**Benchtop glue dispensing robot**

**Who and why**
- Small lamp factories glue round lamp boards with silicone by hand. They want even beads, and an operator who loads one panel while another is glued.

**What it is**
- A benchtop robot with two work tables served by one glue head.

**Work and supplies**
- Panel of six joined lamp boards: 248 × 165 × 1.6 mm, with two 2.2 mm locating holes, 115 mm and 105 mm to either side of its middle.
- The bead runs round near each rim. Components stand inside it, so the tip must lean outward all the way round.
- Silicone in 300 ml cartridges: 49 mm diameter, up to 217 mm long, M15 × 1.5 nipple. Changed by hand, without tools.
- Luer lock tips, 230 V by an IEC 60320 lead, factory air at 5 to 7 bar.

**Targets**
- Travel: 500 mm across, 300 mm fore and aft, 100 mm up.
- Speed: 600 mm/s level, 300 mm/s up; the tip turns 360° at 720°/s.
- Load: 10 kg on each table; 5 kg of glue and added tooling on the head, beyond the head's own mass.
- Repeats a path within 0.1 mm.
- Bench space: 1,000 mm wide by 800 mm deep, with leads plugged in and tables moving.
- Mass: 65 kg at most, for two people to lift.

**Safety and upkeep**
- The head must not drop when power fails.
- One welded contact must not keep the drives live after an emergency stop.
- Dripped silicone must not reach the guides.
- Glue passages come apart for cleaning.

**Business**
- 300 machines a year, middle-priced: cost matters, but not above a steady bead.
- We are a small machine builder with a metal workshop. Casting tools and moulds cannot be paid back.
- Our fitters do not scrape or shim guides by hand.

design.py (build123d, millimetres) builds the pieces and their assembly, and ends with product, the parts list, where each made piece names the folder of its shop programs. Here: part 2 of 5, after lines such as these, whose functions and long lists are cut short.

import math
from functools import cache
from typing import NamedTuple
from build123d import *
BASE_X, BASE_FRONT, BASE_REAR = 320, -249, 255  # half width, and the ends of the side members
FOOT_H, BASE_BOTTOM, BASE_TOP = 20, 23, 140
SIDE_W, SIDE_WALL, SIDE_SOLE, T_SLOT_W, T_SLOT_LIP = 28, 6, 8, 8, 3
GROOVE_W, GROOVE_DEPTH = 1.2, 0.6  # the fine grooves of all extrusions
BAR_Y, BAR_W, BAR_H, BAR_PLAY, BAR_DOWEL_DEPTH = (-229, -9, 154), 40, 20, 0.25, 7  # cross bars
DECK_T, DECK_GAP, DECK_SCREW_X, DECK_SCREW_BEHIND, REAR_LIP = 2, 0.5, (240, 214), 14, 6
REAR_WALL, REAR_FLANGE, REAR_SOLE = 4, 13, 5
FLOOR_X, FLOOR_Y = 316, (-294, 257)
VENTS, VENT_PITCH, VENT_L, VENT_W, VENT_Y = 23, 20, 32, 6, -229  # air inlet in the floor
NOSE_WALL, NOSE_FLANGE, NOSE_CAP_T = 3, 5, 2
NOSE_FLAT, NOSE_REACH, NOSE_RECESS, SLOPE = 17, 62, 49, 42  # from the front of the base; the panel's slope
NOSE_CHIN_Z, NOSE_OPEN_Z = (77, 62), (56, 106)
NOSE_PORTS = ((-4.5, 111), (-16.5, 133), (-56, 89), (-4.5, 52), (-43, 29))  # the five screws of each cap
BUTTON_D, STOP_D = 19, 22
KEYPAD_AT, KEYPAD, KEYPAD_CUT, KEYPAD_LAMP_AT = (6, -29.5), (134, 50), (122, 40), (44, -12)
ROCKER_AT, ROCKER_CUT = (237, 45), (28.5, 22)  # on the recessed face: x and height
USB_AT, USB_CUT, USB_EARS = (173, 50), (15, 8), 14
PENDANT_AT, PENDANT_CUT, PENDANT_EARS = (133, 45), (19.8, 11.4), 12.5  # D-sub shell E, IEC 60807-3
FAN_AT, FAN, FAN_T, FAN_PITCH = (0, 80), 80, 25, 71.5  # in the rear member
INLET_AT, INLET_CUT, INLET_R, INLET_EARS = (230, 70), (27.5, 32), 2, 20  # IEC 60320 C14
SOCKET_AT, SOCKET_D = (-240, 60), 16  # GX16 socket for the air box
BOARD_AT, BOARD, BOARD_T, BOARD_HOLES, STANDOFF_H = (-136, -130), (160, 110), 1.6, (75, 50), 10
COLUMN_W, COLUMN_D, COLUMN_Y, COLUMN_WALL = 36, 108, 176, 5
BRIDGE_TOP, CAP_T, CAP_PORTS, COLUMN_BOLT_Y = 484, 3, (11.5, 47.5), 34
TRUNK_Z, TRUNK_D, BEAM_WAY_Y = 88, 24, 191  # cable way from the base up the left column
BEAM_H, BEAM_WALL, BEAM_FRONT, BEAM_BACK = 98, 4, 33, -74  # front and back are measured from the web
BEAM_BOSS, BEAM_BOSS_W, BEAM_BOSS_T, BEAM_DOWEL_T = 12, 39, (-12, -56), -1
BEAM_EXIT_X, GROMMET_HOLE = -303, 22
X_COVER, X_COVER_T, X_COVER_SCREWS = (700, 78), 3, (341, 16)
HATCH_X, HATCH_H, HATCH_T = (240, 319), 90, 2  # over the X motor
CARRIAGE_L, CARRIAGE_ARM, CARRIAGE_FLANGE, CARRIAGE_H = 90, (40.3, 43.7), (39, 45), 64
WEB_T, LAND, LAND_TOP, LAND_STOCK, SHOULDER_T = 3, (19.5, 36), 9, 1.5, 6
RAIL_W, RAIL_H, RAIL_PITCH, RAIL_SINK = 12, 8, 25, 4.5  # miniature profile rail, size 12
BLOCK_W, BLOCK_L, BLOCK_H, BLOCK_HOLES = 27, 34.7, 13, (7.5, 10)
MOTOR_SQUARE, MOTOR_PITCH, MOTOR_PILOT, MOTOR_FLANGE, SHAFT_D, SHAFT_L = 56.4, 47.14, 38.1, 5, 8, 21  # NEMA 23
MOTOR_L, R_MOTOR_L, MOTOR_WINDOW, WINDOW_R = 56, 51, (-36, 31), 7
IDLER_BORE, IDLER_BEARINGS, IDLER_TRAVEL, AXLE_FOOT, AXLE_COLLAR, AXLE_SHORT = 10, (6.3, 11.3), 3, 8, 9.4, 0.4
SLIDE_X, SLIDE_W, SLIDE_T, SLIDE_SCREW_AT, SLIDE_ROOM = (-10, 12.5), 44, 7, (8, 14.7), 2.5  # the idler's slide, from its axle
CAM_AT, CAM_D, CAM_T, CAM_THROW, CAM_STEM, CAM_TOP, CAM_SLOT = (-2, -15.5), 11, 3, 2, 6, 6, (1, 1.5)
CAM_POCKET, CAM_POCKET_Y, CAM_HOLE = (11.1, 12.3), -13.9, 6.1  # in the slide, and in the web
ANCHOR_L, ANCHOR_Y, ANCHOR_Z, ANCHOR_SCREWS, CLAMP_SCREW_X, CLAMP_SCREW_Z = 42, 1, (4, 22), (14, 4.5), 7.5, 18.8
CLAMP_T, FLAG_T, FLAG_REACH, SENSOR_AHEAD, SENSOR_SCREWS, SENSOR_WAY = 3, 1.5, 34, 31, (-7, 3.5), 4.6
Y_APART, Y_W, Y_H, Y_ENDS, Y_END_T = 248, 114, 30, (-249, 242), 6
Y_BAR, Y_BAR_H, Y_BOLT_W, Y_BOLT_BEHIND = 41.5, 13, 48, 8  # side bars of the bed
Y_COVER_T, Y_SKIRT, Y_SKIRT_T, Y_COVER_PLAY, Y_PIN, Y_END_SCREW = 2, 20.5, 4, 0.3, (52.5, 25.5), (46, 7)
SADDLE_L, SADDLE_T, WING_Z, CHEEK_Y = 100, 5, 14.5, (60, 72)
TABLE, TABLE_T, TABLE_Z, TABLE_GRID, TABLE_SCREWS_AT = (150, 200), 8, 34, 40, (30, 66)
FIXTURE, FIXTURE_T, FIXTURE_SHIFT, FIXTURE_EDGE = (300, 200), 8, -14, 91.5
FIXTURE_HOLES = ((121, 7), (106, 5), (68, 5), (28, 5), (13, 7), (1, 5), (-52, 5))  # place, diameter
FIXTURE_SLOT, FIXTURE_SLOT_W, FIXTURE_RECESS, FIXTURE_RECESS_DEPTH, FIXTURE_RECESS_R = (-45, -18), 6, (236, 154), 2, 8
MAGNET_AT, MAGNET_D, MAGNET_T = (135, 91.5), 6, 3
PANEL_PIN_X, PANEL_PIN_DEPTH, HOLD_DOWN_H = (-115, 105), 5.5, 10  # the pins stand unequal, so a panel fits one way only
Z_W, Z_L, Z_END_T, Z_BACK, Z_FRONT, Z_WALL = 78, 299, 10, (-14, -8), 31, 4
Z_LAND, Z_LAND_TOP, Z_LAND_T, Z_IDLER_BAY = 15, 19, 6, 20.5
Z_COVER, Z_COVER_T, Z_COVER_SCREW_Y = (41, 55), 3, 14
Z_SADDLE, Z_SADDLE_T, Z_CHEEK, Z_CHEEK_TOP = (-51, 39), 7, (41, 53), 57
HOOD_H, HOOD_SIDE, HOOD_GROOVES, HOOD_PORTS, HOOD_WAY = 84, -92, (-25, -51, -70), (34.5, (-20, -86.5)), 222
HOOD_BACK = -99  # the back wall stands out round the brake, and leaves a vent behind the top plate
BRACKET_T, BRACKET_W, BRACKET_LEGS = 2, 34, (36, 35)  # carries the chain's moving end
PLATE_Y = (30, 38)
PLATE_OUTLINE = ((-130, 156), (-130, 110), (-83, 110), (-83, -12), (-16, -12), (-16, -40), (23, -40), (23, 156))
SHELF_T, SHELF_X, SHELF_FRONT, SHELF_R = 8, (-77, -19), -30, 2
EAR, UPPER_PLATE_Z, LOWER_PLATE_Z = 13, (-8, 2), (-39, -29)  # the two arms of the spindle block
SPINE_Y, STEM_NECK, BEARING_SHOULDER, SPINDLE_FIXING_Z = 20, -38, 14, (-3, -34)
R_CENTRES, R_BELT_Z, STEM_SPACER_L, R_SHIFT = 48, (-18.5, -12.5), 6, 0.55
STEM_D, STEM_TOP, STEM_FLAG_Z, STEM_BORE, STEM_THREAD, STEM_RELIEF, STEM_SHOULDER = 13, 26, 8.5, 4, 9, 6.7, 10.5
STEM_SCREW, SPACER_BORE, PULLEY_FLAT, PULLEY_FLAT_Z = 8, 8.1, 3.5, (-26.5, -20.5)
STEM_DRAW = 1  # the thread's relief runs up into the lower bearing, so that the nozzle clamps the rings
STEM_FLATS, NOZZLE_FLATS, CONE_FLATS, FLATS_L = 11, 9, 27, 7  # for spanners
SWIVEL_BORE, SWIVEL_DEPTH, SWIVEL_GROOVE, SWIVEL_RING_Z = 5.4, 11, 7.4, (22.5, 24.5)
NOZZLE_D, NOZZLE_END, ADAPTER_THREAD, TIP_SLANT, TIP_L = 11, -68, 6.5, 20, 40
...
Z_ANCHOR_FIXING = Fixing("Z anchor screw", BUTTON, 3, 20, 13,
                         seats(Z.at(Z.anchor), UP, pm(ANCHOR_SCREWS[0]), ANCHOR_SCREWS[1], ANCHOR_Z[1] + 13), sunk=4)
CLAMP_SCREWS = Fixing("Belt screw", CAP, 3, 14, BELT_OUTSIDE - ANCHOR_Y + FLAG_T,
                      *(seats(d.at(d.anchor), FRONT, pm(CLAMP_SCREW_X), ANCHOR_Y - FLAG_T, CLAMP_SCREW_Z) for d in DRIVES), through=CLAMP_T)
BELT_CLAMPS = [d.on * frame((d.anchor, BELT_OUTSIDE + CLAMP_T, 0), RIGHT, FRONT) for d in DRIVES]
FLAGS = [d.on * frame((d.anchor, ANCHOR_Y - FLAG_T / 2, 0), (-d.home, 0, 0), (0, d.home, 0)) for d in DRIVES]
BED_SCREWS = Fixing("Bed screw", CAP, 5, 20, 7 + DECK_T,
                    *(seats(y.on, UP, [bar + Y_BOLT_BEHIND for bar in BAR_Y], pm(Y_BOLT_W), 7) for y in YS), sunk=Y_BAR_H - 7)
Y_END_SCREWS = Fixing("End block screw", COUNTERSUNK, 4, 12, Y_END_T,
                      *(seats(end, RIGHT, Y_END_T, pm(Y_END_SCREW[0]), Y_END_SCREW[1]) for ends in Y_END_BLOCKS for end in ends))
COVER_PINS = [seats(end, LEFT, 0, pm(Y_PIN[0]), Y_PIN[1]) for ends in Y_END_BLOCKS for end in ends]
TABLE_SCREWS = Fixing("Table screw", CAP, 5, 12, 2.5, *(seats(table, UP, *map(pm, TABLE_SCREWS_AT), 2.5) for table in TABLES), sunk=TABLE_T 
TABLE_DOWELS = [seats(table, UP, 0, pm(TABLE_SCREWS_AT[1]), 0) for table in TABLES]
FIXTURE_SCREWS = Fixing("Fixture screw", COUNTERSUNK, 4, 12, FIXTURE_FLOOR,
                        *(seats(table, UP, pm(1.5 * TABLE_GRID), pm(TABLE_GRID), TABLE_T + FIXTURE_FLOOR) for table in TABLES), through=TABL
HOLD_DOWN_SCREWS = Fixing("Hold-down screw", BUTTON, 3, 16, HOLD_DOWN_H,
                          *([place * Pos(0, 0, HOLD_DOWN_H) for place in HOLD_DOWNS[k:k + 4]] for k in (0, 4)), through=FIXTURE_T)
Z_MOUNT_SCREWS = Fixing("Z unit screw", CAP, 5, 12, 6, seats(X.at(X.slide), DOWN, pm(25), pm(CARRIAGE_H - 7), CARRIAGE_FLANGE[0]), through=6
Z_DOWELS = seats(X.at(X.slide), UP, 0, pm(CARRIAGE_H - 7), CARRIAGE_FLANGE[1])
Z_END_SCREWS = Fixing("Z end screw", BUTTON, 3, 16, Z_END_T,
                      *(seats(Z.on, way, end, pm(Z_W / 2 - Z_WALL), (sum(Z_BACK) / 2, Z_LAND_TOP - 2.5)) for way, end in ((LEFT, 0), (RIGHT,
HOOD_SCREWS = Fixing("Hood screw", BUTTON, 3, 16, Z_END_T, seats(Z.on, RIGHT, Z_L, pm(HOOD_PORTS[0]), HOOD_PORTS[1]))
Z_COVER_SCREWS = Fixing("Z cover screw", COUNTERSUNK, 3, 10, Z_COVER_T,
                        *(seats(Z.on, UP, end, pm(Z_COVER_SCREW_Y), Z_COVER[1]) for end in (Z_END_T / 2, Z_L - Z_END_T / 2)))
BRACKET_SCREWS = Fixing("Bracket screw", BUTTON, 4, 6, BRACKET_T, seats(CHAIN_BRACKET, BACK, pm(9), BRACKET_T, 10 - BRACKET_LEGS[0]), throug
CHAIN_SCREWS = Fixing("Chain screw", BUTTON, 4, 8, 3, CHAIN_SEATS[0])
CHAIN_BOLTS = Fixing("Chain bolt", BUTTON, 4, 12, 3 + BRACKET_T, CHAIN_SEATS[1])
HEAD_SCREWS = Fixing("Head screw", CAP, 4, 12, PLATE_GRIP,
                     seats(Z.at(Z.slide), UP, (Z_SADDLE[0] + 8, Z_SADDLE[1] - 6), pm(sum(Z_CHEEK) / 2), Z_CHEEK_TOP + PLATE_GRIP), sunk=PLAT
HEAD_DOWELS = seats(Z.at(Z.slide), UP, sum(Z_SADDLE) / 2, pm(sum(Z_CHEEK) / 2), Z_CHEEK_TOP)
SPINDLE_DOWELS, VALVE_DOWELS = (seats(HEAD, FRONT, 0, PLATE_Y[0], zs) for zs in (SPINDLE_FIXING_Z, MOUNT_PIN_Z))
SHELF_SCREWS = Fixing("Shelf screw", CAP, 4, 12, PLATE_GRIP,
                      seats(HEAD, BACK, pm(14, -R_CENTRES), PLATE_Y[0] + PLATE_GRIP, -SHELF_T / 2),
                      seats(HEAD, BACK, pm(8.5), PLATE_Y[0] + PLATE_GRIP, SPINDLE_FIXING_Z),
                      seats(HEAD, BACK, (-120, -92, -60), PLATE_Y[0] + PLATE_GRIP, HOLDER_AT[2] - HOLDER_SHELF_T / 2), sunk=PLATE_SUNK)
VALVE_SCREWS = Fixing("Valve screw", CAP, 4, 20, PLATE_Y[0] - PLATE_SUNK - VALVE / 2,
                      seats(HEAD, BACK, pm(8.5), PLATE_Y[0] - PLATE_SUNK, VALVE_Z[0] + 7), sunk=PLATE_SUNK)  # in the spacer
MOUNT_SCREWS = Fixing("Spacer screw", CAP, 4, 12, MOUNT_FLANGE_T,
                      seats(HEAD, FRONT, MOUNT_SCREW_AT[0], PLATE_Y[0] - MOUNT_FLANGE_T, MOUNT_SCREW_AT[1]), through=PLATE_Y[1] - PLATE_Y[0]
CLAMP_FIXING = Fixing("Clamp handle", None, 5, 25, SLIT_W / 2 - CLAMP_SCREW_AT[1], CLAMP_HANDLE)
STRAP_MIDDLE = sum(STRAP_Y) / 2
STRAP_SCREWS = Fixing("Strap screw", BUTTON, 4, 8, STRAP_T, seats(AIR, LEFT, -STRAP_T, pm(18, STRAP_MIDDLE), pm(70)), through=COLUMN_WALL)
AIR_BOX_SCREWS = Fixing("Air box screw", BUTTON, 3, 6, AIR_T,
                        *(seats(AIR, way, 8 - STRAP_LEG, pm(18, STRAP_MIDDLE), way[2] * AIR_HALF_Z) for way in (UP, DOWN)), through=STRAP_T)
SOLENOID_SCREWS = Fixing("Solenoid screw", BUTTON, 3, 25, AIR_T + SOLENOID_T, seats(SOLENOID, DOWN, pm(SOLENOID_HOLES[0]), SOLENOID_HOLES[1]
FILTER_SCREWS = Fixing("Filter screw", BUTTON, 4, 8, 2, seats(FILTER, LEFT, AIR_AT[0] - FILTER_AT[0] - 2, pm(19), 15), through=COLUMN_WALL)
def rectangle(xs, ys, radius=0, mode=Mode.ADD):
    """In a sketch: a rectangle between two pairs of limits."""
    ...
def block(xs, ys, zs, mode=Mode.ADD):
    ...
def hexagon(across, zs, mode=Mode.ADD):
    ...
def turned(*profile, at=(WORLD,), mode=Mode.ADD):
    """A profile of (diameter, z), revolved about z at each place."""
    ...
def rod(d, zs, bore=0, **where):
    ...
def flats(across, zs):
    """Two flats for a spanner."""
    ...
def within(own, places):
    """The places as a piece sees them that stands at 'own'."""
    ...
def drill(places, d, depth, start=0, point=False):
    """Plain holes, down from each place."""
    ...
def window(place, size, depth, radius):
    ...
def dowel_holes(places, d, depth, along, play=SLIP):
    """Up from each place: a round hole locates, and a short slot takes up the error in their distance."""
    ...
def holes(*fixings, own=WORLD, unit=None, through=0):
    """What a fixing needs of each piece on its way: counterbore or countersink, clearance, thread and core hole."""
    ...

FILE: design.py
def make_cross_bar():
    """All three bars have all the holes. They stay bare, and so earth the sides and the deck"""
    with BuildPart() as bar:
        with BuildSketch():
            Rectangle(2 * (BASE_X - SIDE_W - BAR_PLAY), BAR_W)
        extrude(amount=BAR_H)
        holes(BAR_SCREWS, BED_SCREWS, NOSE_SCREWS, own=BARS[0])
        for unit in range(2):
            holes(DECK_SCREWS, own=BARS[unit], unit=unit)
        dowel_holes(within(BARS[0], BAR_DOWELS[0]), 5, BAR_DOWEL_DEPTH, 0)
        drill(within(BARS[0], [front for front, _ in BED_DOWELS]), 5 - PIN_PRESS, DECK_T + 8, point=True)
    return bar.part


def make_floor():
    with BuildPart() as floor:
        with BuildSketch(Plane.XY.offset(FOOT_H)):
            rectangle(pm(FLOOR_X), FLOOR_Y, 4)
            with Locations((0, VENT_Y)), GridLocations(VENT_PITCH, 0, VENTS, 1):
                SlotOverall(VENT_L, VENT_W, rotation=90, mode=CUT)
        extrude(amount=BASE_BOTTOM - FOOT_H)
        holes(FEET, FLOOR_SCREWS, SUPPLY_SCREWS, DRIVER_SCREWS, RELAY_SCREWS, EARTH_SCREWS, STANDOFF_SCREWS)
        for pair in FLOOR_DOWELS:
            dowel_holes(pair, 5, BASE_BOTTOM - FOOT_H, 90, play=0.1)
    return floor.part


DECK_ENDS = (BASE_FRONT + DECK_GAP, BASE_REAR - REAR_LIP - DECK_GAP)
SIDE_SKIN_X = ((Y_APART + Y_W) / 2 + DECK_GAP, BASE_X - SIDE_W - DECK_GAP)


def make_deck_strip():
    """It lies under a Y bed, with room for the motor, and for the idler's slide with the sensor's lead"""
    with BuildPart() as strip:
        with BuildSketch():
            rectangle(pm(Y_W / 2), DECK_ENDS, 1)
            rectangle(pm(MOTOR_WINDOW[1]), [Y1.motor + y for y in MOTOR_WINDOW], 4, CUT)
            rectangle(pm(SLIDE_W / 2 + SLIDE_ROOM), (Y1.idler + SLIDE_X[0] - SLIDE_ROOM, Y1.sensor.position.Y + 8), 4, CUT)
        extrude(amount=DECK_T)
        holes(BED_SCREWS, own=DECK_STRIPS[0], unit=0)
        drill(within(DECK_STRIPS[0], BED_DOWELS[0]), CLEARANCE[5], DECK_T)
    return strip.part


def skin(xs):
    """Two flush screws free it, and it draws out to the rear: drivers, relays, fuses and controller then unscrew from above."""
    with BuildPart() as sheet:
        with BuildSketch():
            rectangle(xs, DECK_ENDS, 1)
        extrude(amount=DECK_T)
        holes(DECK_SCREWS, own=DECK)
    return sheet.part


def make_side_skin():
    return skin([-x for x in SIDE_SKIN_X])


def make_right_skin():
    return skin(SIDE_SKIN_X)


def make_middle_skin():
    return skin(pm((Y_APART - Y_W) / 2 - DECK_GAP))


def rear_section():
    with BuildSketch() as section:
        rectangle((-REAR_FLANGE, REAR_WALL), (BASE_BOTTOM, BASE_TOP))
        fillet(section.vertices().group_by(Axis.X)[-1], 1)
        rectangle((-REAR_FLANGE, 0), (BASE_BOTTOM + REAR_SOLE, BASE_TOP - DECK_T - REAR_WALL), mode=CUT)
        rectangle((-REAR_FLANGE, -REAR_LIP), (BASE_TOP - DECK_T, BASE_TOP), mode=CUT)  # the deck rests here
    return section.sketch


def make_rear_member():
    fan, inlet, socket = within(REAR, (FAN_PLACE, INLET, REAR_SOCKET))
    with BuildPart() as rear:
        extrude(Plane.YZ * rear_section(), BASE_X, both=True)
        for end in (-1, 1):  # the web laps over the ends of the side members
            block((end * (BASE_X - SIDE_W - DECK_GAP), end * BASE_X), (-REAR_FLANGE, 0), (BASE_BOTTOM, BASE_TOP), CUT)
        with BuildSketch(Plane(fan)):  # finger-safe grille
            for row in range(-3, 4):
                with Locations((0, 10 * row)):
                    SlotOverall(FAN - 6 - 3 * row ** 2, VENT_W)
        extrude(amount=-REAR_WALL, mode=CUT)
        window(inlet, INLET_CUT, REAR_WALL, INLET_R)
        drill([socket], SOCKET_D + 0.2, REAR_WALL)
        holes(REAR_SCREWS, FAN_SCREWS, INLET_SCREWS, own=REAR)
        holes(BOND_SCREWS, own=REAR, unit=0)
        holes(FLOOR_SCREWS, own=REAR, unit=2)
    return rear.part


def nose_outline():
    drop = (NOSE_REACH - NOSE_FLAT) * math.tan(math.radians(SLOPE))
    with BuildSketch() as outline:
        Polygon((0, BASE_BOTTOM), (0, BASE_TOP), (-NOSE_FLAT, BASE_TOP), (-NOSE_REACH, BASE_TOP - drop), (-NOSE_REACH, NOSE_CHIN_Z[0]),
                (-NOSE_RECESS, NOSE_CHIN_Z[1]), (-NOSE_RECESS, BASE_BOTTOM), align=None)
        fillet([v for v in outline.vertices() if v.X < 0], 2)
    return outline.sketch


def nose_section():
    with BuildSketch() as section:
        add(nose_outline())
        offset(amount=-NOSE_WALL, kind=Kind.INTERSECTION, mode=CUT)
        rectangle((-NOSE_FLANGE, 0), (BASE_BOTTOM, BASE_TOP))
        rectangle((NOSE_WALL - NOSE_RECESS, 0), (BASE_BOTTOM, BASE_BOTTOM + NOSE_FLANGE))
        rectangle((-NOSE_FLANGE, 0), NOSE_OPEN_Z, mode=CUT)
        with Locations(*NOSE_PORTS):
            Circle(3.8)
        rectangle((NOSE_WALL - NOSE_RECESS, NOSE_PORTS[4][0]), (BASE_BOTTOM + NOSE_WALL, NOSE_PORTS[4][1]))
        rectangle(pm(3, NOSE_PORTS[1][0]), (NOSE_PORTS[1][1], BASE_TOP - NOSE_WALL))
    return section.sketch


def make_nose():
    with BuildPart() as nose:
        extrude(Plane.YZ * nose_section(), BASE_X - NOSE_CAP_T, both=True)
        drill(within(NOSE, START_BUTTONS + MODE_BUTTONS), BUTTON_D + 0.2, NOSE_WALL)
        drill(within(NOSE, STOP), STOP_D + 0.3, NOSE_WALL)
        for place, size, radius in ((KEYPAD_PLACE, KEYPAD_CUT, 4), (ROCKER, ROCKER_CUT, 2.5), (USB, USB_CUT, 2.5), (PENDANT, PENDANT_CUT, 2.5)):
            window(NOSE.inverse() * place, size, NOSE_WALL, radius)
        holes(NOSE_SCREWS, NOSE_CAP_SCREWS, USB_SCREWS, JACK_POSTS, own=NOSE)
        holes(FLOOR_SCREWS, BOND_SCREWS, own=NOSE, unit=1)
    return nose.part


def make_nose_cap():
    with BuildPart() as cap:
        extrude(Plane.YZ * nose_outline(), NOSE_CAP_T, dir=RIGHT)
        holes(NOSE_CAP_SCREWS, own=NOSE_CAPS[0], unit=0)
    return cap.part


def make_controller():
    """The bare controller board"""
    with BuildPart() as board:
        with BuildSketch():
            Rectangle(*BOARD)
            with GridLocations(2 * BOARD_HOLES[0], 2 * BOARD_HOLES[1], 2, 2):
                Circle(1.6, mode=CUT)
        extrude(amount=BOARD_T)
    return board.part


# ================================================================ Bridge
def column_section():
    with BuildSketch() as section:
        RectangleRounded(COLUMN_W, COLUMN_D, 1.5)
        Rectangle(COLUMN_W - 2 * COLUMN_WALL, COLUMN_D - 2 * COLUMN_WALL, mode=CUT)
        with GridLocations(2 * CAP_PORTS[0], 2 * CAP_PORTS[1], 2, 2):
            Circle(4)
        with GridLocations(COLUMN_W, 2 * COLUMN_BOLT_Y, 2, 2):
            Rectangle(2 * GROOVE_DEPTH, GROOVE_W, mode=CUT)
    return section.sketch


def column_features(unit):
    """What both columns have. The bolts go in through holes in the outer wall"""
    own = COLUMNS[unit]
    extrude(Plane.XY.offset(BASE_BOTTOM) * column_section(), BRIDGE_TOP - CAP_T - BASE_BOTTOM)
    holes(COLUMN_BOLTS, BEAM_BOLTS, COLUMN_CAP_SCREWS, X_COVER_FIXING, own=own, unit=unit)
    drill(within(own, COLUMN_BOLTS.units[unit]), 14, 0, start=COLUMN_WALL - COLUMN_W)
    drill(within(own, BEAM_BOLTS.units[unit]), 11, 0, start=COLUMN_WALL - COLUMN_W)
    for dowels in (COLUMN_DOWELS, BEAM_DOWELS):
        dowel_holes(within(own, dowels[unit]), 6, COLUMN_WALL, 90)


def make_left_column():
    with BuildPart() as column:
        column_features(0)
        drill(seats(WORLD, RIGHT, COLUMN_W / 2, 0, TRUNK_Z), TRUNK_D + 0.5, COLUMN_WALL)
        drill(within(COLUMNS[0], [BEAM_WAY]), TRUNK_D, COLUMN_WALL)
        holes(STRAP_SCREWS, FILTER_SCREWS, own=COLUMNS[0])
    return column.part


def make_right_column():
    with BuildPart() as column:
        column_features(1)
    return column.part


def make_column_cap():
    with BuildPart() as cap:
        with BuildSketch():
            RectangleRounded(COLUMN_W, COLUMN_D, 1.5)
        extrude(amount=CAP_T)
        holes(COLUMN_CAP_SCREWS, own=COLUMN_CAPS[0], unit=0)
    return cap.part


def web_and_lands(reach):
    """In a sketch: half of the web that carries a drive, with the land for one rail"""
    rectangle((0, reach), (0, WEB_T))
    rectangle((LAND[0], reach), (0, SHOULDER_T))
    rectangle(LAND, (0, LAND_TOP + LAND_STOCK))


def rail_seats(drive, land_starts=LAND[0]):
    """The first rail lies against its shoulder; the second floats until it is aligned."""
    edge = drive.rail_y + RAIL_W / 2
    return (land_starts, edge), (-land_starts, -edge - 0.2)


def drive_features(drive, ends, land_starts=LAND[0], land_wall=0):
    """Rail seats, each against a shoulder, and the holes of motor, idler, sensor and buffers"""
    unit = DRIVES.index(drive)
    for ys in rail_seats(drive, land_starts):
        block(ends, ys, (drive.land, drive.land + LAND_STOCK), CUT)
    holes(RAIL_SCREWS, BUFFERS, own=drive.on, unit=unit, through=land_wall)
    holes(MOTOR_SCREWS, own=drive.on, unit=unit)
    holes(SENSOR_FIXING, own=drive.on, unit=unit, through=WEB_T)
    drill(within(drive.on, [drive.sensor]), SENSOR_WAY, WEB_T)
    drill([Pos(drive.idler + CAM_AT[0], CAM_AT[1], WEB_T)], CAM_HOLE, WEB_T)
    with BuildSketch(Plane.XY.shift_origin((drive.idler, 0, 0))) as slots:  # for the axle and the two screws of the idler's slide
        SlotCenterToCenter(IDLER_TRAVEL, AXLE_COLLAR + 0.2)
        with Locations(*[(SLIDE_SCREW_AT[0], y) for y in pm(SLIDE_SCREW_AT[1])]):
            SlotCenterToCenter(IDLER_TRAVEL, CLEARANCE[4])
    extrude(slots.sketch, WEB_T, mode=CUT)


def beam_section():
    inside = BEAM_H / 2 - BEAM_WALL
    with BuildSketch() as section:
        web_and_lands(inside)
        rectangle((inside, BEAM_H / 2), (BEAM_BACK, BEAM_FRONT))
        rectangle((0, inside), (BEAM_BACK, BEAM_BACK + BEAM_WALL))
        fillet(section.vertices().group_by(Axis.X)[-1], 1)
        for t in BEAM_BOSS_T:
            rectangle((BEAM_BOSS_W - BEAM_BOSS / 2, inside + 1), pm(BEAM_BOSS / 2, t), 1)
        rectangle((BEAM_BOSS_W - BEAM_BOSS / 2, inside), (BEAM_BOSS_T[0], 0))  # takes the dowels
        for t in (BEAM_FRONT - 20, BEAM_FRONT - 45):
            rectangle(pm(GROOVE_DEPTH, BEAM_H / 2), pm(GROOVE_W / 2, t), mode=CUT)
        mirror(about=Plane.YZ)
    return section.sketch


def make_beam():
    back = Pos(0, 0, BEAM_BACK + BEAM_WALL)
    with BuildPart() as beam:
        extrude(Plane.YZ * beam_section(), BASE_X, both=True)
        drive_features(X, pm(BASE_X))
        drill([Pos(X.motor, 0, WEB_T)], MOTOR_PILOT + 0.1, WEB_T)
        with BuildSketch(Plane(back)):  # the motor goes in from behind
            rectangle((X.motor + MOTOR_WINDOW[0], BASE_X + 10), pm(MOTOR_WINDOW[1]), WINDOW_R)
        extrude(amount=-BEAM_WALL, mode=CUT)
        drill(within(X.on, [BEAM_EXIT]), GROMMET_HOLE, BEAM_WALL)
        holes(BEAM_BOLTS, HATCH_SCREWS, own=X.on)
        holes(CHAIN_SCREWS, own=X.on)
        drill(within(X.on, BEAM_DOWELS[0] + BEAM_DOWELS[1]), 6 - PIN_PRESS, 8, point=True)
    return beam.part


X_COVER_PLACE, HATCH = X.at(0, 0, X_COVER_Z), X.at(sum(HATCH_X) / 2, 0, BEAM_BACK - HATCH_T)


def make_x_cover():
    with BuildPart() as cover:
        with BuildSketch():
            RectangleRounded(*X_COVER, 1)
        extrude(amount=X_COVER_T)
        holes(X_COVER_FIXING, own=X_COVER_PLACE)
    return cover.part


def make_hatch():
    with BuildPart() as hatch:
        with BuildSketch():
            RectangleRounded(HATCH_X[1] - HATCH_X[0], HATCH_H, 3)
            with GridLocations(10, 0, 5, 1):  # vents for the motor
                SlotOverall(50, 4, rotation=90, mode=CUT)
        extrude(amount=HATCH_T)
        holes(HATCH_SCREWS, own=HATCH)
    return hatch.part


def carriage_section(stock=0):
    """It reaches round the cover, above and below."""
    under = LAND_TOP + BLOCK_H
    with BuildSketch() as section:
        rectangle((0, CARRIAGE_ARM[1]), (under - stock, under + 6))
        rectangle(CARRIAGE_ARM, (under, CARRIAGE_FLANGE[1]))
        rectangle((CARRIAGE_ARM[0], CARRIAGE_H), CARRIAGE_FLANGE)
        fillet(section.vertices().group_by(Axis.X)[-1], 1)
        mirror(about=Plane.YZ)
    return section.sketch


def make_carriage():
    with BuildPart() as carriage:
        extrude(Plane.YZ * carriage_section(), CARRIAGE_L / 2, both=True)
        holes(BLOCK_SCREWS, ANCHOR_FIXING, own=X.at(X.slide), unit=2)
        holes(Z_MOUNT_SCREWS, own=X.at(X.slide))
        drill(within(X.at(X.slide), Z_DOWELS), 5 - PIN_PRESS, CARRIAGE_FLANGE[1] - CARRIAGE_FLANGE[0])
    return carriage.part


# ================================================================ Pieces that the four belt drives share
def make_idler_slide():
    """It carries the idler's axle from behind the web. The cam shifts it, and two screws clamp it; all three turn from the rails' side."""
    with BuildPart() as slide:
        with BuildSketch():
            rectangle(SLIDE_X, pm(SLIDE_W / 2), 3)
        extrude(amount=-SLIDE_T)
        with BuildSketch(), Locations((CAM_AT[0], CAM_POCKET_Y)):
            SlotOverall(CAM_POCKET[1], CAM_POCKET[0], rotation=90)
        extrude(amount=-CAM_T - 0.1, mode=CUT)
        drill([WORLD], AXLE_FOOT - AXLE_PRESS, SLIDE_T)
        holes(SLIDE_SCREWS, own=Y1.at(Y1.idler), unit=0)
    return slide.part


def make_tension_cam():
    """A screwdriver turns it, to 40 N a strand on X and Y and 60 N on Z. Its stroke takes up two teeth of belt."""
    with BuildPart() as cam:
        with BuildSketch():
            Circle(CAM_D / 2)
        extrude(amount=-CAM_T)
        with BuildSketch(), Locations((0, -CAM_THROW)):
            Circle(CAM_STEM / 2)
        extrude(amount=CAM_TOP)
        block(pm(CAM_STEM), pm(CAM_SLOT[0] / 2, -CAM_THROW), (CAM_TOP - CAM_SLOT[1], CAM_TOP), CUT)
    return cam.part


def make_idler_axle():
    seat, top = (BEARINGS[685][0] - SLIP / 2) / 2, IDLER_TOP - AXLE_SHORT  # the screw clamps the inner rings
    with BuildPart() as axle:
        with BuildSketch(Plane.XZ):
            Polygon((0, -SLIDE_T), (AXLE_FOOT / 2 - 0.3, -SLIDE_T), (AXLE_FOOT / 2, 0.5 - SLIDE_T), (AXLE_FOOT / 2, 0),
                    (AXLE_COLLAR / 2, 0), (AXLE_COLLAR / 2, IDLER_BEARINGS[0] - 1), (3.4, IDLER_BEARINGS[0] - 1), (3.4, IDLER_BEARINGS[0]),
                    (seat, IDLER_BEARINGS[0]), (seat, top - 0.3), (seat - 0.3, top), (0, top), align=None)
        revolve(axis=Axis.Z)
        holes(IDLER_SCREWS, own=Y1.at(Y1.idler), unit=0)
    return axle.part

def make_belt_anchor():
    """Its grooves take the teeth of both ends of the belt, and the clamp shuts them in."""
    with BuildPart() as anchor:
        block(pm(ANCHOR_L / 2), (ANCHOR_Y, BELT_OUTSIDE), ANCHOR_Z)
        block(pm(ANCHOR_L / 2), (BELT_INSIDE, BELT_OUTSIDE), (ANCHOR_Z[0], BELT_EDGE), CUT)
        with BuildSketch(Plane.XZ.offset(-GROOVE_ROOT)):
            with Locations(*[(x, BELT_EDGE / 2) for x in ANCHOR_GROOVES]):
                SlotCenterToCenter(BELT_EDGE, HTD3.groove, rotation=90)
        extrude(amount=BELT_OUTSIDE - GROOVE_ROOT, dir=BACK, mode=CUT)
        holes(ANCHOR_FIXING, CLAMP_SCREWS, own=Y1.at(Y1.anchor), unit=0)
    return anchor.part


def make_belt_clamp():
    with BuildPart() as clamp:
        with BuildSketch():
            rectangle(pm(ANCHOR_L / 2), (ANCHOR_Z[0], ANCHOR_Z[1] - 0.2), 1.5)
        extrude(amount=CLAMP_T)
        holes(CLAMP_SCREWS, own=BELT_CLAMPS[0], unit=0)
    return clamp.part


def make_home_flag():
    with BuildPart() as flag:
        with BuildSketch():
            rectangle((-FLAG_REACH, CLAMP_SCREW_X + 5), (9, ANCHOR_Z[1] - 0.2), 1)
        extrude(amount=FLAG_T / 2, both=True)
        holes(CLAMP_SCREWS, own=FLAGS[0], unit=0)
    return flag.part


# ================================================================ Y units
def bed_section():
    with BuildSketch() as section:
        web_and_lands(Y_BAR)
        rectangle((Y_BAR, Y_W / 2), (0, Y_BAR_H))
        fillet(section.vertices().group_by(Axis.X)[-1], 0.6)
        mirror(about=Plane.YZ)
    return section.sketch


def make_y_bed():
    with BuildPart() as bed:
        extrude(Plane.YZ.offset(Y_BED[0]) * bed_section(), Y_BED[1] - Y_BED[0], dir=RIGHT)
        drive_features(Y1, Y_BED)
        drill([Pos(Y1.motor, 0, WEB_T)], MOTOR_PILOT + 0.1, WEB_T)
        holes(BED_SCREWS, Y_END_SCREWS, own=Y1.on)
        dowel_holes(within(Y1.on, BED_DOWELS[0]), 5, WEB_T, 0)
    return bed.part


def y_cover_section():
    with BuildSketch() as section:
        rectangle((0, Y_W / 2), (Y_H - Y_COVER_T, Y_H))
        rectangle((Y_W / 2 - Y_SKIRT_T, Y_W / 2), (Y_SKIRT, Y_H))
        fillet(section.vertices().group_by(Axis.X)[-1], 0.6)
        with Locations(Y_PIN):
            Circle(3.3)
        mirror(about=Plane.YZ)
    return section.sketch


def make_y_cover():
    with BuildPart() as cover:
        extrude(Plane.YZ.offset(Y_BED[0] + Y_COVER_PLAY) * y_cover_section(), Y_BED[1] - Y_BED[0] - 2 * Y_COVER_PLAY, dir=RIGHT)
        drill(within(Y1.on, COVER_PINS[0] + COVER_PINS[1]), 3.3, -8)
    return cover.part


def make_y_end_block():
    """Two pins in its inner face carry the cover"""
    own = Y_END_BLOCKS[0][0]
    with BuildPart() as end:
        with BuildSketch(Plane.YZ):
            rectangle(pm(Y_W / 2), (0, Y_H), 0.6)
        extrude(amount=Y_END_T)
        holes(Y_END_SCREWS, own=own, unit=0)
        drill(within(own, COVER_PINS[0]), 3 - PIN_PRESS, 4, point=True)
    return end.part


def y_saddle_section(stock=0):
    """It passes under the cover's skirts and rises beside them, so that drips miss the rails."""
    under = LAND_TOP + BLOCK_H
    with BuildSketch() as section:
        rectangle((0, Y_BAR + SADDLE_T), (under - stock, under + SADDLE_T))
        rectangle((Y_BAR, Y_BAR + SADDLE_T), (WING_Z, under))
        rectangle((Y_BAR, CHEEK_Y[1]), (WING_Z, WING_Z + SADDLE_T))
        rectangle(CHEEK_Y, (WING_Z, TABLE_Z + stock))
        fillet(section.vertices().group_by(Axis.X)[-1], 0.6)
        mirror(about=Plane.YZ)
    return section.sketch


def make_y_saddle():
    own = Y1.at(Y1.slide)
    with BuildPart() as saddle:
        extrude(Plane.YZ * y_saddle_section(), SADDLE_L / 2, both=True)
        holes(BLOCK_SCREWS, ANCHOR_FIXING, TABLE_SCREWS, own=own, unit=0)
        drill(within(own, TABLE_DOWELS[0]), 5 - PIN_PRESS, 8, point=True)
    return saddle.part


def make_table():
    with BuildPart() as table:
        with BuildSketch():
            RectangleRounded(*TABLE, 5)
            with GridLocations(TABLE_GRID, TABLE_GRID, 4, 5):
                Circle(2, mode=CUT)  # M4
        extrude(amount=TABLE_T)
        holes(TABLE_SCREWS, own=TABLES[0], unit=0)
        holes(TABLE_SCREWS, own=TABLES[0] * Rot(0, 0, 90), unit=0)  # it can also be mounted lengthwise
        dowel_holes(within(TABLES[0], TABLE_DOWELS[0]), 5, TABLE_T, 90)
    return table.part


def make_fixture():
    with BuildPart() as fixture:
        with BuildSketch():
            RectangleRounded(*FIXTURE, 5)
            for x, d in FIXTURE_HOLES:
                with Locations(*[(x, y) for y in pm(FIXTURE_EDGE)]):
                    Circle(d / 2, mode=CUT)
            with Locations((sum(FIXTURE_SLOT) / 2, -FIXTURE_EDGE)):
                SlotOverall(FIXTURE_SLOT[1] - FIXTURE_SLOT[0], FIXTURE_SLOT_W, mode=CUT)
        extrude(amount=FIXTURE_T)
        window(Pos(0, 0, FIXTURE_T), FIXTURE_RECESS, FIXTURE_RECESS_DEPTH, FIXTURE_RECESS_R)
        drill(within(FIXTURE_PLACE, MAGNETS), MAGNET_D + 0.1, MAGNET_T)
        holes(FIXTURE_SCREWS, HOLD_DOWN_SCREWS, own=FIXTURE_PLACE)
        drill(within(FIXTURE_PLACE, PANEL_PINS), 2.05, PANEL_PIN_DEPTH, point=True)  # two pins locate the work
    return fixture.part


# ================================================================ Z unit
def z_housing_section():
    half, inside = Z_W / 2, Z_W / 2 - Z_WALL
    with BuildSketch() as section:
        rectangle((0, half), (Z_BACK[0], Z_FRONT))
        fillet(section.vertices().group_by(Axis.X)[-1], 0.6)
        rectangle((0, inside), (Z_BACK[1], 0), mode=CUT)  # room for the idler's slide and the sensor's lead
        rectangle((0, Z_LAND), (WEB_T, Z_FRONT), mode=CUT)
        rectangle((0, inside + 1), (Z_LAND_TOP + LAND_STOCK, Z_FRONT), mode=CUT)
        rectangle((Z_LAND + Z_WALL, inside), (SHOULDER_T, Z_LAND_TOP - Z_LAND_T), 1, CUT)
        rectangle(pm(GROOVE_DEPTH, half), pm(GROOVE_W / 2, 1), mode=CUT)
        mirror(about=Plane.YZ)
    return section.sketch


Z_BAY_END = Z.idler + SLIDE_X[1] + SLIDE_ROOM


def make_z_housing():
    ends = (Z_END_T, Z_L - Z_END_T)
    with BuildPart() as housing:
        extrude(Plane.YZ.offset(ends[0]) * z_housing_section(), ends[1] - ends[0], dir=RIGHT)
        drive_features(Z, ends, Z_LAND, Z_LAND_T)
        with BuildSketch(Plane.XY.offset(Z_BACK[1])):  # the motor and the idler's slide go in from behind
            rectangle((Z.motor + MOTOR_WINDOW[0], Z_L), pm(MOTOR_WINDOW[1]), WINDOW_R)
            rectangle((Z.idler + SLIDE_X[0] - SLIDE_ROOM, Z_BAY_END), pm(SLIDE_W / 2 + 1), 4)
        extrude(amount=Z_BACK[0] - Z_BACK[1], mode=CUT)
        with BuildSketch(Plane.XY.offset(WEB_T)):  # room for the cam and the slide's screws
            rectangle((0, Z_BAY_END), pm(Z_IDLER_BAY), 5.5)
        extrude(amount=Z_FRONT, mode=CUT)
        dowel_holes(within(Z.on, Z_DOWELS), 5, Z_BACK[1] - Z_BACK[0], 90)
        drill([Pos(Z.motor, 0, 2)], MOTOR_PILOT + 0.1, 2)
        drill([Pos(Z.motor, 0, WEB_T)], 26, WEB_T)
        holes(Z_MOUNT_SCREWS, Z_END_SCREWS, own=Z.on)
    return housing.part


def z_end_outline(back):
    """The front steps in to fit inside the cover."""
    inside, step = Z_W / 2 - Z_COVER_T - 0.2, Z_COVER[0] - 3
    with BuildSketch() as outline:
        rectangle(pm(Z_W / 2), (back, step), 0.6)
        rectangle(pm(inside - 0.8), (0, Z_COVER[1] - Z_COVER_T))
        fillet([v for v in outline.vertices() if abs(v.Y - step) < 0.01 and abs(v.X) < inside], 3)
    return outline.sketch


Z_TOP_PLACE = Z.at(Z_L - Z_END_T)


def make_z_foot():
    with BuildPart() as foot:
        extrude(Plane.YZ * z_end_outline(Z_BACK[0]), Z_END_T, dir=RIGHT)
        holes(Z_END_SCREWS, Z_COVER_SCREWS, own=Z.on, unit=0)
    return foot.part


def make_z_top():
    with BuildPart() as top:
        extrude(Plane.YZ * z_end_outline(HOOD_SIDE), Z_END_T, dir=RIGHT)
        holes(Z_END_SCREWS, Z_COVER_SCREWS, own=Z_TOP_PLACE, unit=1)
        holes(HOOD_SCREWS, own=Z_TOP_PLACE)
    return top.part


def z_cover_section():
    with BuildSketch() as section:
        rectangle(pm(Z_W / 2), Z_COVER, 0.6)
        rectangle(pm(Z_W / 2 - Z_COVER_T), (Z_COVER[0], Z_COVER[1] - Z_COVER_T), mode=CUT)
    return section.sketch


def make_z_cover():
    with BuildPart() as cover:
        extrude(Plane.YZ * z_cover_section(), Z_L, dir=RIGHT)
        holes(Z_COVER_SCREWS, own=Z.on)
    return cover.part


def hood_section():
    half, inside, bevel = Z_W / 2, Z_W / 2 - Z_WALL, HOOD_SIDE - HOOD_BACK
    with BuildSketch() as section:
        Polygon((0, HOOD_BACK), (half - bevel, HOOD_BACK), (half, HOOD_SIDE), (half, Z_BACK[0]), (0, Z_BACK[0]), align=None)
        fillet(section.vertices().group_by(Axis.X)[-1], 0.6)
        Polygon((0, HOOD_BACK + Z_WALL), (inside - Z_WALL, HOOD_BACK + Z_WALL), (inside, HOOD_PORTS[1][1]), (inside, Z_BACK[0]), (0, Z_BACK[0]),
                align=None, mode=CUT)
        with Locations(*[(HOOD_PORTS[0], t) for t in HOOD_PORTS[1]]):
            Circle(3.8)
        for t in HOOD_GROOVES:
            rectangle(pm(GROOVE_DEPTH, Z_W / 2), pm(GROOVE_W / 2, t), mode=CUT)
        mirror(about=Plane.YZ)
    return section.sketch


def make_hood():
    with BuildPart() as hood:
        extrude(Plane.YZ * hood_section(), HOOD_H, dir=LEFT)
        holes(HOOD_SCREWS, BRACKET_SCREWS, own=Z_TOP_PLACE)
        drill(within(Z_TOP_PLACE, [HOOD_EXIT]), GROMMET_HOLE, Z_WALL)
    return hood.part


Z_RIB = pm(3.5, ANCHOR_SCREWS[1])


def z_saddle_section(stock=0):
    under = Z_LAND_TOP + BLOCK_H
    with BuildSketch() as section:
        rectangle(pm(Z_CHEEK[1]), (under - stock, Z_CHEEK_TOP + stock), 0.6)
        rectangle(pm(Z_CHEEK[0]), (under + Z_SADDLE_T, Z_CHEEK_TOP + stock), mode=CUT)
        rectangle(Z_RIB, (ANCHOR_Z[1], under))  # a rib reaches down to the belt anchor
    return section.sketch


def make_z_saddle():
    own = Z.at(Z.slide)
    with BuildPart() as saddle:
        extrude(Plane.YZ.offset(Z_SADDLE[0]) * z_saddle_section(), Z_SADDLE[1] - Z_SADDLE[0], dir=RIGHT)
        holes(BLOCK_SCREWS, own=own, unit=3)
        holes(Z_ANCHOR_FIXING, HEAD_SCREWS, own=own)
        drill(within(own, HEAD_DOWELS), 4 - PIN_PRESS, 8, point=True)
    return saddle.part


def bent(outside, thickness):
    """In a sketch: sheet along a line of outside corners that turns left, bent at a radius of one thickness."""
    with BuildLine() as line:
        FilletPolyline(*outside, radius=2 * thickness)
        offset(amount=thickness, side=Side.LEFT)
    make_face(line.edges())


def make_chain_bracket():
    with BuildPart() as bracket:
        with BuildSketch(Plane.YZ):
            bent([(BRACKET_LEGS[1], 0), (0, 0), (0, -BRACKET_LEGS[0])], BRACKET_T)
        extrude(amount=BRACKET_W / 2, both=True)
        holes(BRACKET_SCREWS, own=CHAIN_BRACKET)
        holes(CHAIN_BOLTS, own=CHAIN_BRACKET)
    return bracket.part


# ================================================================ Head
def make_head_plate():
    with BuildPart() as plate:
        with BuildSketch(Plane.XZ.offset(-PLATE_Y[1])) as outline:
            Polygon(*PLATE_OUTLINE, align=None)
            fillet([v for v in outline.vertices() if (v.X, v.Y) in (PLATE_OUTLINE[2], PLATE_OUTLINE[4])], 6)
        extrude(amount=PLATE_Y[1] - PLATE_Y[0], dir=FRONT)
        holes(HEAD_SCREWS, SHELF_SCREWS, MOUNT_SCREWS, own=HEAD)
        holes(SENSOR_FIXING, own=HEAD, unit=4)
        dowel_holes(within(HEAD, HEAD_DOWELS), 4, PLATE_Y[1] - PLATE_Y[0], 90)
        drill(within(HEAD, SPINDLE_DOWELS + VALVE_DOWELS), 4 - PIN_PRESS, PLATE_Y[1] - PLATE_Y[0])  # one line of pins for spindle and valve
    return plate.part


def make_motor_shelf():
    with BuildPart() as shelf:
        with BuildSketch() as outline:
            rectangle(SHELF_X, (SHELF_FRONT, PLATE_Y[0]))
            fillet(outline.vertices().group_by(Axis.Y)[0], SHELF_R)
            with Locations((-R_CENTRES, 0)):  # the motor shifts on its screws to tension the belt
                Circle(MOTOR_PILOT / 2 + R_SHIFT, mode=CUT)
        extrude(amount=-SHELF_T)
        holes(MOTOR_SCREWS, own=HEAD, unit=4)
        holes(SHELF_SCREWS, own=HEAD, unit=0)
        holes(Fixing("Spare thread", None, 4, 4, 0, seats(WORLD, FRONT, -R_CENTRES, SHELF_FRONT, -SHELF_T / 2)))
    return shelf.part


def make_spindle_block():
    """Both bearing seats are bored in line. The lower ring is pressed onto its shoulder; the upper one slides to its place."""
    outside, top = BEARINGS[688][3], UPPER_PLATE_Z[1]
    with BuildPart() as body:
        with BuildSketch(Plane.XY.offset(LOWER_PLATE_Z[0])) as outline:
            rectangle(pm(EAR), (-EAR, PLATE_Y[0]))
            fillet(outline.vertices().group_by(Axis.Y)[0], SHELF_R)
        extrude(amount=top - LOWER_PLATE_Z[0])
        block(pm(EAR), (-EAR, SPINE_Y), (LOWER_PLATE_Z[1], UPPER_PLATE_Z[0]), CUT)
        sliding, pressed = outside + SLIP / 2, outside - PRESS
        turned((0, top), (sliding + 0.6, top), (sliding, top - 0.3), (sliding, UPPER_PLATE_Z[0]), (pressed, LOWER_PLATE_Z[1]), (pressed, STEM_NECK),
               (BEARING_SHOULDER, STEM_NECK), (BEARING_SHOULDER, LOWER_PLATE_Z[0]), (0, LOWER_PLATE_Z[0]), mode=CUT)
        drill(within(HEAD, [DRAG_SCREW, KEEPER_SCREW]), 3, EAR)  # M3
        drill(within(HEAD, SPINDLE_DOWELS), 4 + SLIP, -6)
        holes(SHELF_SCREWS, own=HEAD, unit=1)
    return body.part


def make_valve_spacer():
    """The valve lies in its channel. It slides down over two pins, which lead the spigot into the stem, and hangs on the upper one.

    For cleaning, its two screws come out from the front and it lifts off with the valve.
    """
    zs, back = (VALVE_Z[0], VALVE_Z[0] + MOUNT_H), PLATE_Y[0]
    with BuildPart() as spacer:
        with BuildSketch(Plane.XY.offset(zs[0])):
            rectangle(pm(MOUNT_X[1]), (VALVE / 2 - MOUNT_LIP, back))
            rectangle(MOUNT_X, (back - MOUNT_FLANGE_T, back))
            rectangle(pm(MOUNT_CHANNEL / 2), (0, VALVE / 2), mode=CUT)
        extrude(amount=MOUNT_H)
        with BuildSketch(Plane.XZ.offset(-back)), Locations((0, (zs[0] + MOUNT_PIN_Z[1]) / 2)):
            SlotCenterToCenter(MOUNT_PIN_Z[1] - zs[0], KEYWAY_W, rotation=90)
        extrude(amount=KEYWAY_DEPTH, dir=FRONT, mode=CUT)
        holes(VALVE_SCREWS, MOUNT_SCREWS, own=HEAD)
    return spacer.part


STEM_END = STEM_NECK - STEM_THREAD
NOZZLE_THREAD_END = STEM_END - 1.5


def make_stem():
    """The hollow spindle of the R axis; it slides out of its bearings for cleaning. Its O-ring lies in a closed groove"""
    seat, under, bore, (low, high) = (BEARINGS[688][0] - SLIP / 2) / 2, STEM_FLAG_Z + FLAG_T, SWIVEL_BORE / 2, SWIVEL_RING_Z
    with BuildPart() as stem:
        with BuildSketch(Plane.XZ):
            Polygon((STEM_BORE / 2, STEM_END), (seat - 0.6, STEM_END), (seat, STEM_END + 0.6), (seat, STEM_NECK - RELIEF_L),  # M8x1
                    (STEM_RELIEF / 2, STEM_NECK - RELIEF_L), (STEM_RELIEF / 2, STEM_NECK + STEM_DRAW),
                    (seat, STEM_NECK + STEM_DRAW), (seat, 0), (STEM_SHOULDER / 2, 0), (STEM_SHOULDER / 2, under), (STEM_D / 2, under),
                    (STEM_D / 2, STEM_TOP - 0.5), (STEM_D / 2 - 0.5, STEM_TOP), (bore, STEM_TOP),
                    (bore, high), (SWIVEL_GROOVE / 2, high), (SWIVEL_GROOVE / 2, low), (bore, low),
                    (bore, STEM_TOP - SWIVEL_DEPTH), (STEM_BORE / 2, STEM_TOP - SWIVEL_DEPTH), align=None)
        revolve(axis=Axis.Z)
        flats(STEM_FLATS, (STEM_TOP - FLATS_L, STEM_TOP))
        block((PULLEY_FLAT, STEM_D), pm(STEM_D), PULLEY_FLAT_Z, CUT)  # for the pulley's set screw
    return stem.part


def make_stem_spacer():
    """One on each side of the pulley: the nozzle clamps both inner rings through them"""
    with BuildPart() as spacer:
        with BuildSketch():
            Circle(STEM_SHOULDER / 2)
            Circle(SPACER_BORE / 2, mode=CUT)
        extrude(amount=STEM_SPACER_L)
    return spacer.part


def make_stem_flag():
    """Bonded to the stem, against its head, with retaining compound"""
    with BuildPart() as flag:
        with BuildSketch():
            Circle(STEM_D / 2 + 1.5)
            rectangle((0, 19), pm(2), 0.8)
            Circle((STEM_SHOULDER + 2 * SLIP) / 2, mode=CUT)
        extrude(amount=FLAG_T)
    return flag.part


def make_nozzle():
    """Screwed onto the stem, it closes the pair of bearings. M8x1 above and M5 below"""
    top, thread, core = STEM_NECK, NOZZLE_THREAD_END, (STEM_SCREW - FINE_PITCH) / 2
    with BuildPart() as nozzle:
        with BuildSketch(Plane.XZ):
            Polygon((2.5, NOZZLE_END), (NOZZLE_D / 2 - 0.5, NOZZLE_END), (NOZZLE_D / 2, NOZZLE_END + 0.5), (NOZZLE_D / 2, top - 0.3),
                    (NOZZLE_D / 2 - 0.3, top), (STEM_SCREW / 2, top), (STEM_SCREW / 2, thread), (core, thread), (core, thread - RECESS_L),
                    (2.1, thread - RECESS_L - 2 * DRILL_POINT * (core - 2.1)), (2.1, NOZZLE_END + ADAPTER_THREAD), (2.5, NOZZLE_END + ADAPTER_THREAD), align=None)
        revolve(axis=Axis.Z)
        flats(NOZZLE_FLATS, (NOZZLE_END, NOZZLE_END + FLATS_L))
    return nozzle.part


def holder_shelf_outline():
    with BuildSketch() as outline:
        Polygon(*HOLDER_SHELF_OUTLINE, align=None)
        fillet(outline.vertices().sort_by_distance(HOLDER_SHELF_OUTLINE[2])[0], 6)
    return outline.sketch


def make_holder_shelf():
    """A slit clamp: the handle draws it shut on the holder's neck."""
    with BuildPart() as shelf:
        with BuildSketch():
            add(holder_shelf_outline())
            Circle(HOLDER_NECK / 2, mode=CUT)
            rectangle((HOLDER_SHELF_OUTLINE[0][0], 0), pm(SLIT_W / 2), mode=CUT)
        extrude(amount=HOLDER_SHELF_T, dir=DOWN)
        holes(SHELF_SCREWS, own=HOLDER, unit=2)
        holes(CLAMP_FIXING, own=HOLDER)
    return shelf.part


def make_holder_base():
    """The tube's end presses an O-ring on its floor. A quarter turn back lets the air out by two vents while four turns still hold"""
    neck, thread, relief = (HOLDER_NECK - 0.05) / 2, TUBE_THREAD / 2, SEAL_BORE_TOP + RECESS_L
    with BuildPart() as base:
        with BuildSketch(Plane.XZ):
            Polygon((CONE_THREAD / 2, -HOLDER_SHELF_T), (neck - 0.5, -HOLDER_SHELF_T), (neck, 0.5 - HOLDER_SHELF_T), (neck, 0), (31, 0),
                    (31, COLLAR_FLANGE), (30, COLLAR_FLANGE + 1), (30, COLLAR_TOP - 1), (29, COLLAR_TOP), (thread, COLLAR_TOP),
                    (thread, relief), (thread + 0.2, relief), (thread + 0.2, SEAL_BORE_TOP), (SEAL_BORE / 2, SEAL_BORE_TOP),
                    (SEAL_BORE / 2, HOLDER_FLOOR), (CONE_THREAD / 2, HOLDER_FLOOR), align=None)
        revolve(axis=Axis.Z)
        for way in (RIGHT, BACK):
            drill(seats(WORLD, way, 0, 0, HOLDER_VENT_Z), HOLDER_VENT_D, -HOLDER_D)
    return base.part

def make_holder_tube():
    """The whole hand unscrews it, and the cartridge stands free. The air surrounds the cartridge, so its wall carries no pressure."""
    outside, bore, thread, nose = HOLDER_D / 2, HOLDER_BORE / 2, TUBE_THREAD / 2, SEAL_BORE / 2 - 0.1
    foot, relief, seat = HOLDER_FLOOR + GLAND_H, TUBE_TOP - CAP_THREAD_L, TUBE_TOP - HOLDER_CAP_T
    groove, core = CAP_SPIGOT / 2 + GLAND_H, (CAP_THREAD - FINE_PITCH) / 2
    with BuildPart() as tube:
        with BuildSketch(Plane.XZ):
            Polygon((bore, foot), (nose, foot), (nose, TUBE_NOSE_TOP), (thread, TUBE_NOSE_TOP + 1), (thread, COLLAR_TOP - RECESS_L),
                    (nose, COLLAR_TOP - RECESS_L), (nose, COLLAR_TOP), (outside, COLLAR_TOP), (outside, TUBE_TOP - 0.5), (outside - 0.5, TUBE_TOP),
                    (CAP_THREAD / 2, TUBE_TOP), (CAP_THREAD / 2, relief), (groove, relief), (groove, relief - RECESS_L),
                    (core, relief - RECESS_L), (core, seat), (bore, seat), align=None)
        revolve(axis=Axis.Z)
    return tube.part


HOLDER_CAP = HOLDER * Pos(0, 0, TUBE_TOP)


def make_holder_cap():
    """A pin spanner screws it flush into the tube, with thread locker; it stays there"""
    thread, spigot, end = CAP_THREAD / 2, CAP_SPIGOT / 2, -HOLDER_CAP_T
    with BuildPart() as cap:
        with BuildSketch(Plane.XZ):
            Polygon((G18 / 2, end), (spigot - 0.3, end), (spigot, end + 0.8), (spigot, -CAP_THREAD_L), (thread, 0.6 - CAP_THREAD_L),
                    (thread, 0), (G18 / 2, 0), align=None)
        revolve(axis=Axis.Z)
        drill(seats(WORLD, UP, pm(CAP_PIN_X), 0, 0), 4.2, 4, point=True)
    return cap.part


def make_outlet_cone():
    """It is sealed into the base, and takes the cartridge's nipple on a gasket"""
    thread, under, core = CONE_THREAD / 2, -HOLDER_SHELF_T, (NIPPLE_THREAD - CONE_PITCH) / 2
    with BuildPart() as cone:
        with BuildSketch(Plane.XZ):
            Polygon((G18 / 2, CONE_END), (7.5, CONE_END), (14, under - CONE_BARREL), (CONE_D / 2, under - CONE_BARREL), (CONE_D / 2, under),
                    (thread - 1.1, under), (thread - 1.1, under + RECESS_L), (thread, under + RECESS_L), (thread, CONE_TOP - 1), (thread - 1, CONE_TOP),
                    (NIPPLE_THREAD / 2, CONE_TOP), (NIPPLE_THREAD / 2, NIPPLE_END), (core, NIPPLE_END), (core, NIPPLE_END - NIPPLE_RUN_OUT),
                    (G18_CORE / 2, NIPPLE_END - NIPPLE_RUN_OUT - DRILL_POINT * (2 * core - G18_CORE)),
                    (G18_CORE / 2, CONE_END + PORT_DEPTH), (G18 / 2, CONE_END + PORT_DEPTH), align=None)
            for z in CONE_RIB_Z:
                rectangle(pm(CONE_GROOVE[1], CONE_D / 2), pm(CONE_GROOVE[0] / 2, z), mode=CUT)
        revolve(axis=Axis.Z)
        flats(CONE_FLATS, (under - FLATS_L, under))
    return cone.part


# ================================================================ Air box
def make_air_box():
    """A pan, folded from its left face. It holds the whole circuit, which is piped on the bench through the open side."""
    depth, bend, flat = AIR_BOX[0], 2 * AIR_T, 0.5
    with BuildPart() as box:
        with BuildSketch():
            bent([(0, AIR_HALF_Y), (-depth, AIR_HALF_Y), (-depth, -AIR_HALF_Y), (0, -AIR_HALF_Y)], AIR_T)
        extrude(amount=AIR_HALF_Z - bend, both=True)
        with BuildSketch(Plane.XZ):
            bent([(0, AIR_HALF_Z), (-depth, AIR_HALF_Z), (-depth, -AIR_HALF_Z), (0, -AIR_HALF_Z)], AIR_T)
        extrude(amount=AIR_HALF_Y - bend, both=True)
        for side in (-1, 1):  # beyond the bends, the walls run on to close the corners
            block((bend + flat - depth, 0), (side * AIR_HALF_Y, side * (AIR_HALF_Y - AIR_T)), pm(AIR_HALF_Z))
            block((bend + flat - depth, 0), pm(AIR_HALF_Y - AIR_T - 0.2), (side * AIR_HALF_Z, side * (AIR_HALF_Z - AIR_T)))
        for places, d in (([GAUGE], GAUGE_D), ([THROTTLE], THROTTLE_D), ([REGULATOR], REGULATOR_D),
                          (BULKHEADS + [SILENCER], BULKHEAD_D), ([AIR_INLET], AIR_INLET_D), ([AIR_SOCKET], SOCKET_D)):
            drill(within(AIR, places), d + 0.4, AIR_T)
        drill([Pos(*at, AIR_HALF_Z) for at in AIR_VENTS], AIR_VENT_D, AIR_T)
        holes(AIR_BOX_SCREWS, SOLENOID_SCREWS, own=AIR)
    return box.part


def make_air_box_strap():
    half = AIR_HALF_Z - AIR_T
    with BuildPart() as strap:
        with BuildSketch(Plane.XZ.offset(-STRAP_MIDDLE)):
            bent([(-STRAP_LEG, -half), (0, -half), (0, half), (-STRAP_LEG, half)], STRAP_T)
        extrude(amount=(STRAP_Y[1] - STRAP_Y[0]) / 2, both=True)
        holes(STRAP_SCREWS, AIR_BOX_SCREWS, own=AIR)
    return strap.part


# ================================================================ Standard parts
@cache
def make_screw(standard, size, length):
    d, h, socket = HEADS[standard][size]
    tip = 0.6 * PITCH[size]
    shank = [(size, tip - length), (size - 2 * tip, -length), (0, -length)]
    with BuildPart() as screw:
        if standard == CAP:
            turned((0, h), (d - 0.1 * size, h), (d, h - 0.05 * size), (d, 0), (size, 0), *shank)
        elif standard == COUNTERSUNK:
            turned((0, 0), (d, 0), (size, -h), *shank)
        else:
            turned((0, 0), (size, 0), *shank)
            with BuildSketch(Plane.XZ):
                with BuildLine():
                    Polyline((0.25 * d, h), (0, h), (0, 0), (d / 2, 0), (d / 2, 0.2 * h))
                    RadiusArc((d / 2, 0.2 * h), (0.25 * d, h), -0.6 * d)
                make_face()
            revolve(axis=Axis.Z)
        top = 0 if standard == COUNTERSUNK else h
        hexagon(socket, (top - 0.6 * h, top), CUT)
    return screw.part


def screw_of(fixing):
    return make_screw(fixing.standard, fixing.size, fixing.length)


def make_set_screw(length):
    with BuildPart() as screw:
        turned((0, 0), (3, 0), (3, 0.36 - length), (2.3, -length), (0, -length))
        hexagon(1.5, (-1.5, 0), CUT)
    return screw.part


@cache
def make_nut(size, across, height):
    with BuildPart() as nut:
        hexagon(across, (0, height))
        rod(size, (0, height), mode=CUT)
    return nut.part
